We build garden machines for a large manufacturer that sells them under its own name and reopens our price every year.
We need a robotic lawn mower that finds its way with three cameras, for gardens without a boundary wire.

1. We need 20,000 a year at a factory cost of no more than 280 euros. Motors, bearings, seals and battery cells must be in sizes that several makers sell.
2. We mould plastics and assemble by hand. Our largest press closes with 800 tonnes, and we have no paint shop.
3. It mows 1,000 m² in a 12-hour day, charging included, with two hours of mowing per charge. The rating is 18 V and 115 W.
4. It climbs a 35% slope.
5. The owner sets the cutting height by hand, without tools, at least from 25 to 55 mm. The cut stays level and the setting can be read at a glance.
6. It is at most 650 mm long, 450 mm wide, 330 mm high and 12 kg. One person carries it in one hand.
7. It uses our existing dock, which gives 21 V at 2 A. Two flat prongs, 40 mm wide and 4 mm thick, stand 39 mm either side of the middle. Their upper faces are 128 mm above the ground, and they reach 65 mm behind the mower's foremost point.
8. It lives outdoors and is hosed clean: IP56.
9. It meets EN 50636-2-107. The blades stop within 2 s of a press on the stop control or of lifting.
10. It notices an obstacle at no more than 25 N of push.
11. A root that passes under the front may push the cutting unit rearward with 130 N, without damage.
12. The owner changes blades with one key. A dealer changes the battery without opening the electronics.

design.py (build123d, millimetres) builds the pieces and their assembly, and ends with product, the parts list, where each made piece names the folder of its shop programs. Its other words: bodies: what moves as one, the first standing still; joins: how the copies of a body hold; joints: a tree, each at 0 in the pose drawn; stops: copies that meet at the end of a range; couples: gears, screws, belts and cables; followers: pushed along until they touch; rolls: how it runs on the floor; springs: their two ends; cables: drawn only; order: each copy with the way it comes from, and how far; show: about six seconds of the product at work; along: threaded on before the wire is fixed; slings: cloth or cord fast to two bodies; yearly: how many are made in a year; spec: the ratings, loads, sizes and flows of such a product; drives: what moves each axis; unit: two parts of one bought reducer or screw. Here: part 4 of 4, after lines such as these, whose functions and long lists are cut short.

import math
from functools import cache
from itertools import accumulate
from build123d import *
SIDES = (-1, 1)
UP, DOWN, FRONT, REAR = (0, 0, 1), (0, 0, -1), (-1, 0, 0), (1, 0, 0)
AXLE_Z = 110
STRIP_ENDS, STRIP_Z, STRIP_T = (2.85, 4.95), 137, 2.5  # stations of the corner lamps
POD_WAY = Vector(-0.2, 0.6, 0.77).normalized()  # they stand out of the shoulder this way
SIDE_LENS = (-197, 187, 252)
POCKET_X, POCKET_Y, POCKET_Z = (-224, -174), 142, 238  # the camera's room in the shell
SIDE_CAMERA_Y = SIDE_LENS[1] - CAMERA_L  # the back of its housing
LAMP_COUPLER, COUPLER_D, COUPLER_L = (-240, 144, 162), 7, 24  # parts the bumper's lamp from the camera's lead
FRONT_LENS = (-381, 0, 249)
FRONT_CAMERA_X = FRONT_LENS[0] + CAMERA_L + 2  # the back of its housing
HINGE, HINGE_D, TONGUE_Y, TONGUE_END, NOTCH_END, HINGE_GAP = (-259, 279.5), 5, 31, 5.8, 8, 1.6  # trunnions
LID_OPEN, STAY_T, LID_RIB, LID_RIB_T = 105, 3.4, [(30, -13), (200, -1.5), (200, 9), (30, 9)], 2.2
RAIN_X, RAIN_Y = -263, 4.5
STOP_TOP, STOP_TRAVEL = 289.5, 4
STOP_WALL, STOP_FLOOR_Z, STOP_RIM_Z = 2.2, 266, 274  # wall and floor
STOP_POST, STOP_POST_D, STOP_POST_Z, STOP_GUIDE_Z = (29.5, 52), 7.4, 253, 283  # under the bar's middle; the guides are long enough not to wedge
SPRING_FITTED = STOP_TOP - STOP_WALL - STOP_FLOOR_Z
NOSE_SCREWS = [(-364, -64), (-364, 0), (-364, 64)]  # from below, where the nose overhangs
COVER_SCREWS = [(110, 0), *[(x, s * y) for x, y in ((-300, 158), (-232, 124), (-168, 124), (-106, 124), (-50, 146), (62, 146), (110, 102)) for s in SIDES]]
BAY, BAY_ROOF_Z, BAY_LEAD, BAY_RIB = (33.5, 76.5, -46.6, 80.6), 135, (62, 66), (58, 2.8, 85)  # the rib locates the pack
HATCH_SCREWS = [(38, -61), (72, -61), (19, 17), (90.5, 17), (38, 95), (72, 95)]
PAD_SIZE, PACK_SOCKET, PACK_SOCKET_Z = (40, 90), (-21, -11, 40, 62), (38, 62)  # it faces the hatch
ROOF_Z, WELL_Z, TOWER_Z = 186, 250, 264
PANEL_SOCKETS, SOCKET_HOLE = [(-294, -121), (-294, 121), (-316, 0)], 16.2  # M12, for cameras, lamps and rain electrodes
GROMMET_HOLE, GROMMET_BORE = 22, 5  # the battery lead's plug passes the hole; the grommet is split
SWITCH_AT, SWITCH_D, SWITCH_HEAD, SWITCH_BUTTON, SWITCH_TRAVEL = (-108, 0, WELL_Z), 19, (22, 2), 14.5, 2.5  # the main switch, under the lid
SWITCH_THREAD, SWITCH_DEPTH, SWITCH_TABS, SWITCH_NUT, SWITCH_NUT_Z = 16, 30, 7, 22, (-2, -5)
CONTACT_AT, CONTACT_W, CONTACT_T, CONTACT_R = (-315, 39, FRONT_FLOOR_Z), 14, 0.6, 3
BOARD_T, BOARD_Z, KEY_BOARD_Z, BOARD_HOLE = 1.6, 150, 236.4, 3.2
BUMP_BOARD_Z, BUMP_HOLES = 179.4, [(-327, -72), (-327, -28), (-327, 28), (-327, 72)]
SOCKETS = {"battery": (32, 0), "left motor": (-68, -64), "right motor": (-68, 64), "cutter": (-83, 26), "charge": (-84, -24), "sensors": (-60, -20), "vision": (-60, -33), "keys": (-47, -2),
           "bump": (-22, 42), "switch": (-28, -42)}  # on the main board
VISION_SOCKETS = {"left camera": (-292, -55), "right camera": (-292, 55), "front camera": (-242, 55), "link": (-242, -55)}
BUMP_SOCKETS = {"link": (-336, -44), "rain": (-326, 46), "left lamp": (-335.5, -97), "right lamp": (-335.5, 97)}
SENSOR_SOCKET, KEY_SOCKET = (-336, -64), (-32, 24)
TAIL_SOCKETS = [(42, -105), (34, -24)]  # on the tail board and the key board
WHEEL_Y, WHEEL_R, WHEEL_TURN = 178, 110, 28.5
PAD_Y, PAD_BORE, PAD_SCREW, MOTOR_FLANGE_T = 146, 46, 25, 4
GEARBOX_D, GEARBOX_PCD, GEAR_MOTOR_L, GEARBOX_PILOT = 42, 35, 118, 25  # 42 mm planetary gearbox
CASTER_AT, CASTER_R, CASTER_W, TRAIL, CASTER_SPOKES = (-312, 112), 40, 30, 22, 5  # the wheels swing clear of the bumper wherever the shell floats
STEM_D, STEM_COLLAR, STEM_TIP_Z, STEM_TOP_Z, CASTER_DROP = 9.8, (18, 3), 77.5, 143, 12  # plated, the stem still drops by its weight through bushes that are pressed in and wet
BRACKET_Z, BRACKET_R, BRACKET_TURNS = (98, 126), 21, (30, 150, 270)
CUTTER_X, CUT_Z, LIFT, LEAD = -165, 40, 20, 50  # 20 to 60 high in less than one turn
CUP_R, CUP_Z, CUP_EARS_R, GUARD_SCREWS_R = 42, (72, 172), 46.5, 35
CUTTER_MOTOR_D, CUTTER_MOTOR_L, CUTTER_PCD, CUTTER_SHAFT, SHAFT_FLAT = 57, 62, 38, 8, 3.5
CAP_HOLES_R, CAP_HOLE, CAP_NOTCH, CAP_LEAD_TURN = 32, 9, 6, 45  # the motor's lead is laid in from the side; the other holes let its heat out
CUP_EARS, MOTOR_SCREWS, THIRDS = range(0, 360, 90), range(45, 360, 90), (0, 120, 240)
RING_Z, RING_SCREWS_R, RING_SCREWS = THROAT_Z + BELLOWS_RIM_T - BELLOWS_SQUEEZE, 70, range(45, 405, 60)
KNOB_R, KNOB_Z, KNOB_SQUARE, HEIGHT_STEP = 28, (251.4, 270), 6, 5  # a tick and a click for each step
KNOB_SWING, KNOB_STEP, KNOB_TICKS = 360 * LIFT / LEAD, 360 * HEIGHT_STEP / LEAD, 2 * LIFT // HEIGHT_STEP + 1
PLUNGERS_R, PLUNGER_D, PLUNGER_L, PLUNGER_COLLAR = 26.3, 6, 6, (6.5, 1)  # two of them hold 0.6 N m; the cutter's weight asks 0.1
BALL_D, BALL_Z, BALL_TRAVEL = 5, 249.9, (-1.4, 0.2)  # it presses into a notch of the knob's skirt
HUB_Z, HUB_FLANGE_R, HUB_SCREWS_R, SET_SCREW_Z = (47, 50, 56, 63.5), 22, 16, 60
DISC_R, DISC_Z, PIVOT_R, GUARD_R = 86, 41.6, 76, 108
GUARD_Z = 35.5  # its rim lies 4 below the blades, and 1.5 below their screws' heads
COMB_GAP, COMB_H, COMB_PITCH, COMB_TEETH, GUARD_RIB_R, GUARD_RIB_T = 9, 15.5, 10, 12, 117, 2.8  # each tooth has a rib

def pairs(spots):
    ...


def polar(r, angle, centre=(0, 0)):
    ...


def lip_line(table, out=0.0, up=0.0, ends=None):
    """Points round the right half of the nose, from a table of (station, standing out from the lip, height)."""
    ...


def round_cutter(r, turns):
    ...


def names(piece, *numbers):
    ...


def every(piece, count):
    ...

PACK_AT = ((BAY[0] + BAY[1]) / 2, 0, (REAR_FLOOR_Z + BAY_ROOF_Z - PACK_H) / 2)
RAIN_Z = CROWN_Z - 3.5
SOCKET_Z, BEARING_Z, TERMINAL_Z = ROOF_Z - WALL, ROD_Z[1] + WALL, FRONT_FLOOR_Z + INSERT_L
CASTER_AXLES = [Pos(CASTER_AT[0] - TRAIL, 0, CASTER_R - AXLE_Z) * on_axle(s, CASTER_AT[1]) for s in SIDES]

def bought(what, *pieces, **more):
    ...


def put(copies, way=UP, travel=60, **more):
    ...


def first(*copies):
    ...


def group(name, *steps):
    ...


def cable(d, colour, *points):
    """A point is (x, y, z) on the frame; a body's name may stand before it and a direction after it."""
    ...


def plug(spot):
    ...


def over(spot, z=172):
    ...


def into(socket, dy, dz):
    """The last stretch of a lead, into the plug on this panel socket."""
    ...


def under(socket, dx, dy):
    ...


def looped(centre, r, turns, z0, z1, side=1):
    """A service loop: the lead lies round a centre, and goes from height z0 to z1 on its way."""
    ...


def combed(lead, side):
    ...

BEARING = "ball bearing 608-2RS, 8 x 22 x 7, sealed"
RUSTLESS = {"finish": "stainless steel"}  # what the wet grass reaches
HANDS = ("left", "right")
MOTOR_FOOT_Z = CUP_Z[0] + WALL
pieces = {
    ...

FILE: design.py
    **bought("split rubber grommet for a 22 mm hole, 22 x 5, 3 mm panel", "Bay grommet", material="rubber", finish="black rubber", grams=3.6, flexible=True),
    **bought("snap-in pressure vent with membrane, for a 12 mm hole", "Vent plug", material="PA6", finish="black plastic", grams=1.4),
    **bought("rotary shaft seal 14 x 22 x 4, type A, nbr", "Axle seal", material="rubber", finish="black rubber", grams=2.2),
    **bought("rotary shaft seal 8 x 22 x 7, type A, nbr", "Cutter seal", material="rubber", finish="black rubber", grams=5.1),
    **bought("flanged plain bush 10 x 12 x 10, flange 18, plastic", "Swivel bush", material="filled pa6 with solid lubricant", finish="dark grey plastic", grams=0.71),
    **bought("round spacer M3 x 3, bore 3.2, outside 6, nylon", "Board spacer", material="pa6", finish="natural white nylon", grams=0.069),
    **bought("bearing spacer 8.2 x 12 x 10, steel", "Bearing spacer", material="steel", finish="zinc steel", grams=4.7),
    **bought("bearing spacer 8.2 x 12 x 6, steel", "End spacer", material="steel", finish="zinc steel", grams=2.8),
    **bought("bearing spacer 8.2 x 12 x 5, steel", "Axle spacer", material="steel", finish="zinc steel", grams=2.4),
    **bought("large or penny washer ISO7093 M8, 24 x 2, zinc steel", "End washer", material="mild steel", finish="zinc steel", grams=6.23),
    **bought("large or penny washer ISO7093 M3, 9 x 0.8, zinc steel", "Keeper washer", material="mild steel", finish="zinc steel", grams=0.35),
    **bought("large or penny washer ISO7093 M6, 18 x 1.6, zinc steel", "Wheel washer", material="mild steel", finish="zinc steel", grams=2.79),
    **bought("large or penny washer ISO7093 M4, 12 x 1, zinc steel", "Stop washer", material="mild steel", finish="zinc steel", grams=0.77),
    **bought(BEARING, "Bearing inner ring", material="bearing steel", finish="steel", grams=4), **bought(BEARING, "Bearing outer ring", material="bearing steel", finish="steel", grams=8),
    **bought("INSERT M4x8", "Threaded insert", "Contact insert", "Blade insert"), **bought("ISO7089 M8", "Stem washer"),
    **bought("ORING 48x2", "Flange O-ring"), **bought("ORING 8x2", "Knob O-ring"), **bought("DIN6799 8", "Stem clip", **RUSTLESS), **bought("DIN6799 6", "Lead screw clip"),
    **bought("MAGNET 6x3", "Catch magnet", "Stop magnet", "Lift magnet", "Bump magnet"),
    **bought("TAPPING 4.2x13", "Cover screw", "Nose screw", "Stop screw", "Stop frame screw", "Hatch screw", "Flange screw", **RUSTLESS), **bought("TAPPING 4.2x25", "Bracket screw", **RUSTLESS),
    **bought("TAPPING 2.9x9.5", "Board screw", "Cap screw", "Keeper screw"), **bought("TAPPING 2.9x9.5", "Guard screw", **RUSTLESS),
    **bought("TAPPING 2.9x13", "Bezel screw", "Spreader screw", "Lead nut screw", "Ring screw", "Pod screw"), **bought("TAPPING 2.9x25", "Camera screw"),
    # Machine screws that go into no lock nut, and the contact studs, come with a patch of thread lock, which also seals; they are named plain
    **bought("ISO7380 M4x8", "Disc screw", **RUSTLESS), **bought("ISO7380 M4x10", "Bumper screw", "Gear motor screw", "Cutter motor screw", "Rod screw", "Knob screw", **RUSTLESS),
    **bought("ISO7380 M4x16", "Contact stud", **RUSTLESS), **bought("ISO7380 M5x16", "Hub screw", **RUSTLESS),
    **bought("ISO7380 M6x16", "Wheel screw"), **bought("ISO7380 M8x12", "End screw"), **bought("ISO4026 M4x6", "Hub set screw", **RUSTLESS),
    **bought("ISO7380 M8x55", "Caster axle", finish="blackened steel"), **bought("ISO10511 M4", "Contact nut"), **bought("ISO7040 M8", "Stem nut", "Axle nut"),
}

bodies = {
    "frame": ["Tub-1"],
    "cutter": ["Motor cup-1", "Cup cap-1", "Cutter motor-1", "Cutter seal-1", "Guard-1", "Lead nut-1", *every("Lead nut screw", 2), *every("Cap screw", 4), *every("Cutter motor screw", 4),
               *every("Cutter motor washer", 4), *every("Guard screw", 3)],
    "knob": ["Lead screw-1", "Lead screw clip-1", *every("End washer", 2), "End screw-1", "End spacer-1", "Height knob-1", "Knob screw-1", "Bearing inner ring-5"],
    "disc": ["Cutter rotor-1", "Disc hub-1", "Hub set screw-1", "Hub screw-1", "Disc-1", *every("Disc screw", 3), *every("Blade screw", 3), *every("Blade insert", 3)],
    "lid": ["Lid-1", *every("Catch magnet", 2)],
    "stop bar": ["Stop bar-1", *every("Stop washer", 2), *every("Stop screw", 2), *every("Stop magnet", 2)],
    "switch button": ["Main switch button-1"],
    **{f"blade {k}": [f"Blade-{k}"] for k in (1, 2, 3)},
    **{f"detent {k}": [f"Detent ball-{k}"] for k in (1, 2)},
}
joints = [
    {"name": "knob", "type": "hinge", "on": "frame", "moves": "knob", "at": [CUTTER_X, 0, KNOB_Z[0]], "axis": list(UP), "range": [-KNOB_SWING, KNOB_SWING], "holds_by": ["Detent ball-1", "Height knob-1"]},
    {"name": "height", "type": "slide", "on": "frame", "moves": "cutter", "at": [CUTTER_X, 0, CUP_Z[1]], "axis": list(UP), "range": [-LIFT, LIFT]},
    *[{"name": f"detent {k}", "type": "slide", "on": "frame", "moves": f"detent {k}", "at": [CUTTER_X, s * PLUNGERS_R, BALL_Z], "axis": list(UP), "range": list(BALL_TRAVEL)} for k, s in enumerate(SIDES, 1)],
    {"name": "switch", "type": "slide", "on": "frame", "moves": "switch button", "at": list(SWITCH_AT), "axis": list(DOWN), "range": [0, SWITCH_TRAVEL], "holds_by": ["Main switch-1", "Main switch button-1"]},
    # It mows clockwise as seen from above, so that the grass tightens the hub's screw
    {"name": "disc", "type": "hinge", "on": "cutter", "moves": "disc", "at": [CUTTER_X, 0, HUB_Z[1]], "axis": list(DOWN)},
    *[{"name": f"blade {k}", "type": "hinge", "on": "disc", "moves": f"blade {k}", "at": [x, y, CUT_Z], "axis": list(UP)} for k, (x, y) in enumerate(round_cutter(PIVOT_R, THIRDS), 1)],
    # Two pairs of magnets hold the lid shut, and its weight holds it open
    {"name": "lid", "type": "hinge", "on": "frame", "moves": "lid", "at": [HINGE[0], 0, HINGE[1]], "axis": [0, -1, 0], "range": [0, LID_OPEN], "holds_by": "hand"},
    # Pressed at one end, the bar also rocks by up to 3 degrees
    {"name": "stop", "type": "slide", "on": "frame", "moves": "stop bar", "at": [STOP_POST[0], 0, STOP_TOP], "axis": list(DOWN), "range": [0, STOP_TRAVEL]},
]
joins = [
    ["Heat spreader-1", "Thermal pad-1", "glue"], ["Tub-1", "Bay grommet-1", "snap"], ["Cover-1", "Vent plug-1", "snap"], *[["Cover-1", copy, "press"] for copy in every("Detent plunger", 2)],
    ["Vision board-1", "Vision processor-1", "solder"], ["Height bridge-1", "Bearing outer ring-5", "press"], ["Motor cup-1", "Cutter seal-1", "press"],
    # The knurled inserts are melted in, not pressed cold
    *[["Shell-1", copy, "press"] for copy in every("Threaded insert", 10)], *[["Tub-1", copy, "press"] for copy in every("Contact insert", 2)], *[["Disc-1", copy, "press"] for copy in every("Blade insert", 3)],
    *[["Nose cover-1", copy, "press"] for copy in every("Rain electrode", 2)],
    *[["Lid-1", copy, "glue"] for copy in every("Catch magnet", 2)], *[["Cover-1", copy, "glue"] for copy in names("Catch magnet", 3, 4)],
    *[["Battery-1", copy, "glue"] for copy in every("Battery pad", 2)],
    *[["Stop bar-1", copy, "glue"] for copy in every("Stop magnet", 2)], *[["Shell-1", copy, "glue"] for copy in every("Bump magnet", 3)],
]
wheel_steps, caster_steps, drive_steps, pod_steps = [], [], [], []
for k, (side, hand) in enumerate(zip(SIDES, HANDS), 1):
    out, back, Hand, two, four = (0, side, 0), (0, -side, 0), hand.title(), (2 * k - 1, 2 * k), range(4 * k - 3, 4 * k + 1)
    bodies[f"{hand} wheel"] = [f"{piece}-{k}" for piece in ("Wheel body", "Tyre", "Hub cover", "Wheel washer", "Wheel screw", "Gear motor shaft")]
    bodies[f"{hand} fork"] = [f"{piece}-{k}" for piece in ("Caster fork", "Caster stem", "Stem clip", "Stem washer", "Stem nut", "Lift magnet", "Caster axle", "Axle nut", "Bearing spacer")] + names("Axle spacer", *two) + names("Bearing inner ring", *two)
    bodies[f"{hand} caster"] = [f"Caster wheel-{k}", *names("Bearing outer ring", *two)]
    joints += [
        {"name": f"{hand} wheel", "type": "hinge", "on": "frame", "moves": f"{hand} wheel", "at": [0, side * WHEEL_Y, AXLE_Z], "axis": [0, -1, 0]},
        {"name": f"{hand} swivel", "type": "turn-slide", "on": "frame", "moves": f"{hand} fork", "at": [CASTER_AT[0], side * CASTER_AT[1], BRACKET_Z[0]], "axis": list(UP),
         "range": {"slide": [-CASTER_DROP, 0]}, "holds_by": "load", "lifted": True},
        {"name": f"{hand} caster", "type": "hinge", "on": f"{hand} fork", "moves": f"{hand} caster", "at": list(CASTER_AXLES[k - 1].position), "axis": [0, -1, 0]},
    ]
    joins += [
        [f"Tyre-{k}", f"Wheel body-{k}", "overmould"], [f"Hub cover-{k}", f"Wheel body-{k}", "snap"], [f"Motor flange-{k}", f"Axle seal-{k}", "press"], [f"Caster stem-{k}", f"Lift magnet-{k}", "glue"],
        *[[f"Caster bracket-{k}", copy, "press"] for copy in names("Swivel bush", *two)], *[[f"Caster wheel-{k}", copy, "press"] for copy in names("Bearing outer ring", *two)],
        [f"{Hand} pod-1", f"{Hand} pod insert-1", "glue"], ["Bumper-1", f"{Hand} lamp strip-1", "glue"], [f"{Hand} lamp strip-1", f"{Hand} LED tape-1", "glue"],
    ]
    drive_steps += [
        group(f"{hand} drive", first(f"Gear motor-{k}", f"Gear motor shaft-{k}"), put(f"Motor flange-{k}", out), put(names("Gear motor washer", *four), out), put(names("Gear motor screw", *four), out),
              put(f"Axle seal-{k}", out), put(f"Flange O-ring-{k}", back, 130)),
        put(f"@{hand} drive", out, 130), put(names("Flange screw", *four), out),
    ]
    caster_steps += [
        group(f"{hand} swivel", first(f"Caster bracket-{k}"), put(f"Swivel bush-{two[0]}", DOWN), put(f"Swivel bush-{two[1]}"), put(f"Caster stem-{k}", DOWN), put(f"Lift magnet-{k}"),
              put(f"Stem clip-{k}", FRONT, 30)),
        put(f"@{hand} swivel", DOWN), put(names("Bracket screw", k, k + 2, k + 4), DOWN), put(f"Caster fork-{k}", DOWN), put(f"Stem washer-{k}", DOWN, 70), put(f"Stem nut-{k}", DOWN, 70),
        group(f"{hand} caster", first(f"Caster wheel-{k}"), put([f"Bearing inner ring-{two[0]}", f"Bearing outer ring-{two[0]}"], back), put(f"Bearing spacer-{k}", out),
              put([f"Bearing inner ring-{two[1]}", f"Bearing outer ring-{two[1]}"], out), put(f"Axle spacer-{two[0]}", back), put(f"Axle spacer-{two[1]}", out)),
        put(f"@{hand} caster", DOWN), put(f"Caster axle-{k}", out), put(f"Axle nut-{k}", back, 20),
    ]
    wheel_steps += [
        group(f"{hand} wheel", first(f"Wheel body-{k}"), put(f"Tyre-{k}", out)),  # it is moulded on, not pushed on
        put(f"@{hand} wheel", out), put(f"Wheel washer-{k}", out), put(f"Wheel screw-{k}", out), put(f"Hub cover-{k}", out),
    ]
    pod_steps += [
        group(f"{hand} pod", first(f"{Hand} pod-1"), put(f"{Hand} pod insert-1", (POD_WAY.X, side * POD_WAY.Y, POD_WAY.Z)), put(f"Camera-{k + 1}", back),
              put(names("Camera screw", 2 * k + 1, 2 * k + 2), back)),
        put(f"@{hand} pod", UP, 70), put(names("Pod screw", k, k + 2), DOWN, 240),
    ]

order = [
    first("Tub-1"), put(every("Contact insert", 2)), put(every("Guide rod", 2)), put(every("Rod washer", 2), DOWN), put(every("Rod screw", 2), DOWN), put("Bay grommet-1"),
    put("Bellows-1", travel=120), put("Bellows ring-1", travel=120), put(every("Ring screw", len(RING_SCREWS)), travel=120),
    group("cap", first("Cup cap-1"), put("Lead nut-1"), put(every("Lead nut screw", 2)), put("Lead screw-1"), put("End washer-1", DOWN), put("End screw-1", DOWN)),
    group("cutter", first("Motor cup-1"), put(["Cutter motor-1", "Cutter rotor-1"], travel=130), put(every("Cutter motor washer", 4), DOWN), put(every("Cutter motor screw", 4), DOWN), put("Cutter seal-1", DOWN),
          put("@cap"), put(every("Cap screw", 4))),
    put("@cutter", travel=200), put("End washer-2"), put("End spacer-1"),
    group("bridge", first("Height bridge-1"), put(["Bearing inner ring-5", "Bearing outer ring-5"]), put(every("Keeper washer", 2)), put(every("Keeper screw", 2))),
    put("@bridge"), put(names("Rod screw", 3, 4)), put("Lead screw clip-1", FRONT, 40),
    put("Disc hub-1", DOWN), put("Hub screw-1", DOWN), put("Hub set screw-1", REAR, 20), put("Guard-1", DOWN), put(every("Guard screw", 3), DOWN),
    *drive_steps,
    put(every("Charging contact", 2), DOWN), put(every("Contact stud", 2), DOWN), put(every("Ring terminal", 2)), put(every("Contact nut", 2)),
    *caster_steps,
    put(["Main board-1", "Sensor board-1"]), put(every("Board screw", 8)),
    group("vision", first("Vision board-1"), put("Vision processor-1")), put("@vision"), put("Thermal pad-1"), put(every("Board spacer", 4)), put("Heat spreader-1"), put(every("Spreader screw", 4)),
    group("top", first("Cover-1"), put(["Vent plug-1", *names("Catch magnet", 3, 4)]), put(every("Panel socket", 3), DOWN), put(every("Socket nut", 3)), put("Keypad-1", DOWN, 100),
          put(["Key board-1", "Bump board-1", "Tail board-1"], DOWN, 100), put(names("Board screw", *range(9, 21)), DOWN, 100), put(["Main switch-1", "Main switch button-1"]), put("Main switch nut-1", DOWN, 100),
          *[put([f"Detent plunger-{k}", f"Detent ball-{k}"]) for k in (1, 2)]),
    # The cover's six leads have loops, and are plugged while it is held 150 above the tub
    put("Main seal-1", travel=120), put("@top", travel=120), put(every("Cover screw", len(COVER_SCREWS))), put(names("Cover screw", *range(len(COVER_SCREWS) + 1, len(COVER_SCREWS + NOSE_SCREWS) + 1)), DOWN),
    put("Knob O-ring-1"), put("Height knob-1"), put("Knob screw-1"), put(every("Cable plug", 3)),
    group("stop", first("Stop bar-1"), put(every("Stop magnet", 2), DOWN), put(every("Stop spring", 2), DOWN), put("Stop frame-1", DOWN), put(every("Stop washer", 2), DOWN), put(every("Stop screw", 2), DOWN)),
    put("@stop"), put(every("Stop frame screw", 2)),
    group("lid", first("Lid-1"), put(every("Catch magnet", 2), DOWN)), put("@lid"),
    group("face", first("Nose bezel-1"), put("Camera-1", REAR), put(every("Camera screw", 2), REAR), put("Nose cap-1", REAR)),
    group("nose", first("Nose cover-1"), put(every("Rain electrode", 2)), put("@face", FRONT), put(every("Bezel screw", 2), REAR, 20)),
    {"put": ["@nose"], "path": [[0, 0, 3.5], [-35, 0, 100]]}, put(every("Nose screw", 4), travel=110),
    group("pack", first("Battery-1"), put("Battery pad-1"), put("Battery pad-2", DOWN)), put("@pack", DOWN, 90),
    group("hatch", first("Battery hatch-1"), put("Hatch seal-1")), put("@hatch", DOWN), put(every("Hatch screw", len(HATCH_SCREWS)), DOWN),
    group("left lamp", first("Left lamp strip-1"), put("Left LED tape-1", (0.5, 1, 0), 20)), group("right lamp", first("Right lamp strip-1"), put("Right LED tape-1", (0.5, -1, 0), 20)),
    group("bumper", first("Bumper-1"), put("@left lamp"), put("@right lamp")),
    group("body", first("Shell-1"), put(every("Threaded insert", 10), DOWN), put(every("Bump magnet", 3), DOWN), *pod_steps, *[put([f"Post {part}-{k}" for part in ("foot", "rubber", "head")], DOWN) for k in (1, 2, 3, 4)],
          put("@bumper", DOWN, 120), put(every("Bumper screw", 6), DOWN)),
    # The plugs hang on the looped leads of nose and shell, and go in while these are held 120 and 200 above their places
    {"put": ["@body"], "path": [[0, 0, 12], [-6, 0, 13], [-24, 0, 35], [0, 0, 240]]}, put(every("Post nut", 4), DOWN),
    put(every("Lamp coupler", 2), DOWN, 170),
    *wheel_steps,
    group("disc", first("Disc-1"), put(every("Blade insert", 3), DOWN), put(every("Blade", 3), DOWN), put(every("Blade screw", 3), DOWN)), put("@disc", DOWN), put(every("Disc screw", 3), DOWN),
]

(lead_x, lead_y), (bay_x, bay_y), (camera_x, _, camera_z), (rain_x, rain_y) = round_cutter(CAP_HOLES_R, [CAP_LEAD_TURN])[0], BAY_LEAD, SIDE_LENS, BUMP_SOCKETS["rain"]
switch_x, switch_y = SOCKETS["switch"]
pack_x, pack_y, pack_z, front = PACK_AT[0] + PACK_SOCKET[0] + 4, PACK_SOCKET[2] + 8, PACK_AT[2] + PACK_SOCKET_Z[0], PANEL_SOCKETS[2]
# Each lead ends in a keyed plug, undrawn at boards and pack; those of one M12 plug share a sleeve, and are drawn side by side
cables = [
    cable(GROMMET_BORE, "red", (pack_x, pack_y, pack_z, DOWN), (pack_x, pack_y, 90, DOWN), ((pack_x + bay_x) / 2, (pack_y + bay_y) / 2, 75, (0.8, 0.6, 0)), (bay_x, bay_y, 90, UP), (bay_x, bay_y, 150, UP), (55, 52, 174),
          (39, 22, 192), over(SOCKETS["battery"]), plug(SOCKETS["battery"])),
    cable(5, "black", ("cutter", CUTTER_X + 17, 17, MOTOR_FOOT_Z + CUTTER_MOTOR_L, UP), ("cutter", lead_x, lead_y, CUP_Z[1] - 6, UP), ("cutter", lead_x, lead_y, CUP_Z[1] + 10, UP), (-122, 42, 224), (-90, 36, 212),
          over(SOCKETS["cutter"], 178), plug(SOCKETS["cutter"])),
    cable(3.5, "grey", (*KEY_SOCKET, KEY_BOARD_Z, DOWN), (*KEY_SOCKET, 226, DOWN), *looped((0, 4), 36, range(120, -121, -60), 210, 200), (-42, -10, 186), over(SOCKETS["keys"], 168), plug(SOCKETS["keys"])),
    cable(2, "grey", (*TAIL_SOCKETS[0], BUMP_BOARD_Z, DOWN), (*TAIL_SOCKETS[0], 173, DOWN), (40, -90, 161, (0, 1, 0)), (36, -70, 180, UP), (35, -58, 204), (34, -36, 218), (*TAIL_SOCKETS[1], 228, UP),
          (*TAIL_SOCKETS[1], KEY_BOARD_Z, UP)),
    *[cable(1.8, "red", (SWITCH_AT[0] + s * SWITCH_D / 4, SWITCH_AT[1], WELL_Z - SWITCH_DEPTH - SWITCH_TABS, DOWN), (-94, -9, 199 + s), (-62, -44, 212 + s), *looped((6, -52), 18, range(-100, 81, 45), 210 + s, 180 + s),
            (-18, -38, 176 + s), over((switch_x - s * 1.25, switch_y), 162), plug((switch_x - s * 1.25, switch_y))) for s in SIDES],
    cable(3.5, "grey", (*SENSOR_SOCKET, BOARD_Z + BOARD_T, UP), (*SENSOR_SOCKET, 160, UP), (-320, -70, 171), (-296, -80, 158), (-250, -94, 151), *combed("sensors", -1), (-98, -92, 160), (-80, -62, 192),
          (-64, -30, 188), over(SOCKETS["sensors"], 166), plug(SOCKETS["sensors"])),
    cable(3.5, "grey", (*BUMP_SOCKETS["link"], BUMP_BOARD_Z, DOWN), (*BUMP_SOCKETS["link"], 173, DOWN), (-337, -30, 160, (0, 1, 0)), (-338, 46, 160, (0, 1, 0)), (-324, 74, 159), (-292, 87, 156), (-250, 94, 151),
          *combed("sensors", 1), (-98, 92, 160), (-76, 66, 196), (-38, 48, 186), over(SOCKETS["bump"], 166), plug(SOCKETS["bump"])),
    cable(4, "grey", (*VISION_SOCKETS["link"], BOARD_Z + BOARD_T, UP), (*VISION_SOCKETS["link"], 162, UP), (-233, -68, 177), (-215, -86, 158), *combed("vision", -1), (-103, -85, 160), (-86, -62, 184),
          (-68, -42, 184), over(SOCKETS["vision"], 166), plug(SOCKETS["vision"])),
    cable(3, "black", (FRONT_CAMERA_X, 0, FRONT_LENS[2], REAR), (-332, 0, FRONT_LENS[2], REAR), (-312, 20, 246), *looped((-291, 46), 17, range(180, -1, -45), 238, 220), (-273, 16, 213), *into(front, 0, 1.2)),
    cable(3, "black", under(front, 1.2, 0), (-304, -3, 160), (-285, -14, 165), (-262, -24, 174), (-246, -25, 196), (-244, -4, 214), (-246, 28, 212), (-243, 51, 192), over(VISION_SOCKETS["front camera"], 168),
          plug(VISION_SOCKETS["front camera"])),
    *[cable(1.2, "white", (RAIN_X, s * RAIN_Y, RAIN_Z - 7, DOWN), (RAIN_X - 6, s * RAIN_Y, 270), (-286, s - 8, 264 - s), *looped((-291, 48), 17 + s, range(180, -1, -45), 250, 220, -1), (s - 274, -14, 210),
            *into(front, -s, -1.8)) for s in SIDES],
    *[cable(1.2, "white", under(front, -1.8, s), (-320, 9 + s, 161 + s), (-324, rain_y - 10 + s, 161 + s), (rain_x, rain_y - s, 170, UP), (rain_x, rain_y - s, BUMP_BOARD_Z, UP)) for s in SIDES],
]

for side, hand, socket, coupler in zip(SIDES, HANDS, PANEL_SOCKETS, pairs([LAMP_COUPLER])):
    motor, lamp, camera, charge = SOCKETS[f"{hand} motor"], BUMP_SOCKETS[f"{hand} lamp"], VISION_SOCKETS[f"{hand} camera"], (SOCKETS["charge"][0], SOCKETS["charge"][1] + 2 * side)
    tape = lip_line([(0, -2.6 - STRIP_T, STRIP_Z + 4), (7, -2.6 - STRIP_T, STRIP_Z + 4)], ends=(4.1, 4.3))[0]
    cables += [
        cable(5, "black", (0, side * (PAD_Y - GEAR_MOTOR_L), AXLE_Z, (0, -side, 0)), (-16, side * 9, 114), (-37, side * 32, 124), (-42, side * 80, 134), (-50, side * 102, 156), (-60, side * 88, 178), (-67, side * 68, 172),
              plug(motor)),
        cable(3, "black", (camera_x, side * SIDE_CAMERA_Y, camera_z, (0, -side, 0)), (camera_x, side * (POCKET_Y + 3), camera_z - 10, DOWN), (camera_x, side * (POCKET_Y + 3), POCKET_Z - 8, DOWN), (-178, side * 145, 211),
              *looped((-126, 122), 22, range(90, -91, -45), 206, 200, side), (-196, side * 107, 203), (-235, side * 119, 210), *into(socket, 0, 1.2)),
        cable(3, "black", under(socket, 1.2, 0), (-283, side * 112, 160), *looped((-268, 86), 16, range(75, -466, -60), 162, 176, side), (-285, side * 61, 174), over(camera, 161), plug(camera)),
        cable(2, "white", (tape.X, side * tape.Y, tape.Z), (tape.X + 5, side * (tape.Y - 8), 138), (-300, side * 162, 135), (-256, side * 149, 142), (*coupler, UP)),
        cable(2, "white", (*coupler[:2], coupler[2] + COUPLER_L, UP), (-244, side * 131, 203), *into(socket, 0, -1.8)),
        cable(2, "white", under(socket, -1.8, 0), (-307, side * 116, 160), (-326, side * 104, 159), (*lamp, 169, UP), (*lamp, BUMP_BOARD_Z, UP)),
        cable(2.4, "red" if side > 0 else "black", (CONTACT_AT[0], side * (CONTACT_AT[1] + 14), TERMINAL_Z + 2.1, (0, side, 0)), (-308, side * 70, 148), (-280, side * 79, 148), *combed("charge", side),
              (-106, side * 74, 154), (-99, side * 26 - 24, 168), (charge[0] - 7, charge[1], 174), over(charge, 164), plug(charge)),
    ]

product = {
    "name": "Robotic lawn mower with three cameras",
    "yearly": 20000,
    "pieces": pieces,
    "bodies": bodies,
    "joins": joins,
    "joints": joints,
    "stops": [{"joint": "height", "at": -LIFT, "between": ["Lead nut-1", "End washer-1"]}, {"joint": "height", "at": LIFT, "between": ["Lead nut-1", "End washer-2"]},
              {"joint": "lid", "at": 0, "between": ["Lid-1", "Cover-1"]}, {"joint": "lid", "at": LID_OPEN, "between": ["Lid-1", "Cover-1"]},
              {"joint": "stop", "at": 0, "between": ["Stop washer-1", "Stop frame-1"]}, {"joint": "stop", "at": STOP_TRAVEL, "between": ["Stop bar-1", "Stop frame-1"]}],
    "couples": [{"follows": "height", "drive": "knob", "ratio": -LEAD / 360, "between": ["Lead nut-1", "Lead screw-1"], "unit": True}],
    "followers": [{"joint": f"detent {k}", "between": [f"Detent ball-{k}", "Height knob-1"], "toward": 1} for k in (1, 2)],
    "springs": [{"copy": f"Stop spring-{k}", "from": ["frame", [x, y, STOP_FLOOR_Z]], "to": ["stop bar", [x, y, STOP_FLOOR_Z + SPRING_FITTED]]} for k, (x, y) in enumerate(pairs([STOP_POST]), 1)],
    "slings": [["Bellows-1", "frame", "cutter"]],  # a bellows that folds and never comes taut
    "drives": [*[{"joint": f"{hand} wheel", "by": [f"Gear motor-{k}", f"Gear motor shaft-{k}"], "rated": 5, "peak": 10, "speed": 210} for k, hand in enumerate(HANDS, 1)],
               {"joint": "disc", "by": ["Cutter motor-1", "Cutter rotor-1"], "rated": 0.2, "peak": 0.4, "speed": 16800}],
    "rolls": {"along": list(FRONT), "wheels": [[f"{hand} wheel", f"Tyre-{k}"] for k, hand in enumerate(HANDS, 1)] + [[f"{hand} caster", f"Caster wheel-{k}"] for k, hand in enumerate(HANDS, 1)]},
    # Rails:  VBAT    the pack, 15 to 21 V, 15 A fuse; the dock charges it at 21 V 2 A through the contacts, a fuse, a transistor, a shunt and a diode,
    #                 while the controller finds the pack between 0 and 45 deg C and not full
    #         VLOGIC  pack or dock behind the main switch, 1 A; with the switch off no rail below is live, and the pack does not charge
    #         VM      VBAT behind the stop relay, 12 A peak; both stop channels and the controller must hold the relay in. It is charged through 1k before
    #                 the relay closes, and measured to find a welded contact; a diode returns to the pack what pushed wheels generate, and a suppressor clamps it
    #         5 V     3 A step-down on the main board: lamps, Hall sensors, relay; vision board and cameras behind a load switch
    #         3.3 V   0.8 A regulator on each of the main and vision boards
    #         12 V    0.1 A regulator for the three gate drivers, ahead of the relay, so that they still brake when it has dropped
    # Gear motors (2.8 A peak) and cutter (6.5 A peak): three MOSFET bridges (14 A) on the main board, 9 A plugs, leads with their Hall lines
    # and the cutter's thermistor, by which the controller eases off at 80 deg C; shorted windings brake them.
    # Cameras: USB leads through the three panel sockets to the vision board. Lift sensors: sensor board, and its lead to the main board.
    # Front bump sensors, rain electrodes and corner lamps: bump board, and its lead to the main board, whose transistor switches the lamps.
    # Tail's bump sensor: tail board, and its lead to the key board. Tilt sensor: main board; beyond 25 deg the controller stops the blades.
    # Keys, key lamps and both stop sensors: key board, and its lead to the main board. A lift, bump or stop sensor reads "run" only inside
    # a window, which a lost magnet or any broken core leaves. Main switch: its own lead to the main board. There is no fan.
    "cables": cables,
    "order": order,
    "show": [{"move": {"lid": LID_OPEN}, "seconds": 0.6}, {"move": {"switch": SWITCH_TRAVEL}, "seconds": 0.2}, {"move": {"knob": KNOB_SWING}, "seconds": 0.8}, {"move": {"lid": 0}, "seconds": 0.5},
             {"move": {"roll": 80, "disc": 720, "left swivel.turn": 180, "right swivel.turn": -180}, "seconds": 0.8}, {"move": {"roll": 560, "disc": 4320}, "seconds": 2, "steady": True},
             {"move": {"roll": 440, "disc": 5400, "left swivel.turn": 0, "right swivel.turn": 0}, "seconds": 1}, {"move": {"stop": STOP_TRAVEL}, "seconds": 0.2}, {"move": {"stop": 0}, "seconds": 0.2}],
    "spec": {"size": [589, 403, 297], "grams": 10500, "volts": 18, "watts": 115, "ip": 56, "run_hours": 2, "work": [{"drive": "knob", "by": "hand", "out": "height", "travel": 2 * LIFT, "newtons": 15}],
             "loads": [{"on": "Guard-1", "newtons": 130, "way": list(REAR), "at": [*polar(GUARD_RIB_R, 180 + COMB_PITCH / 2, (CUTTER_X, 0)), GUARD_Z + 2]}]},  # a root that passes under the bumper
}
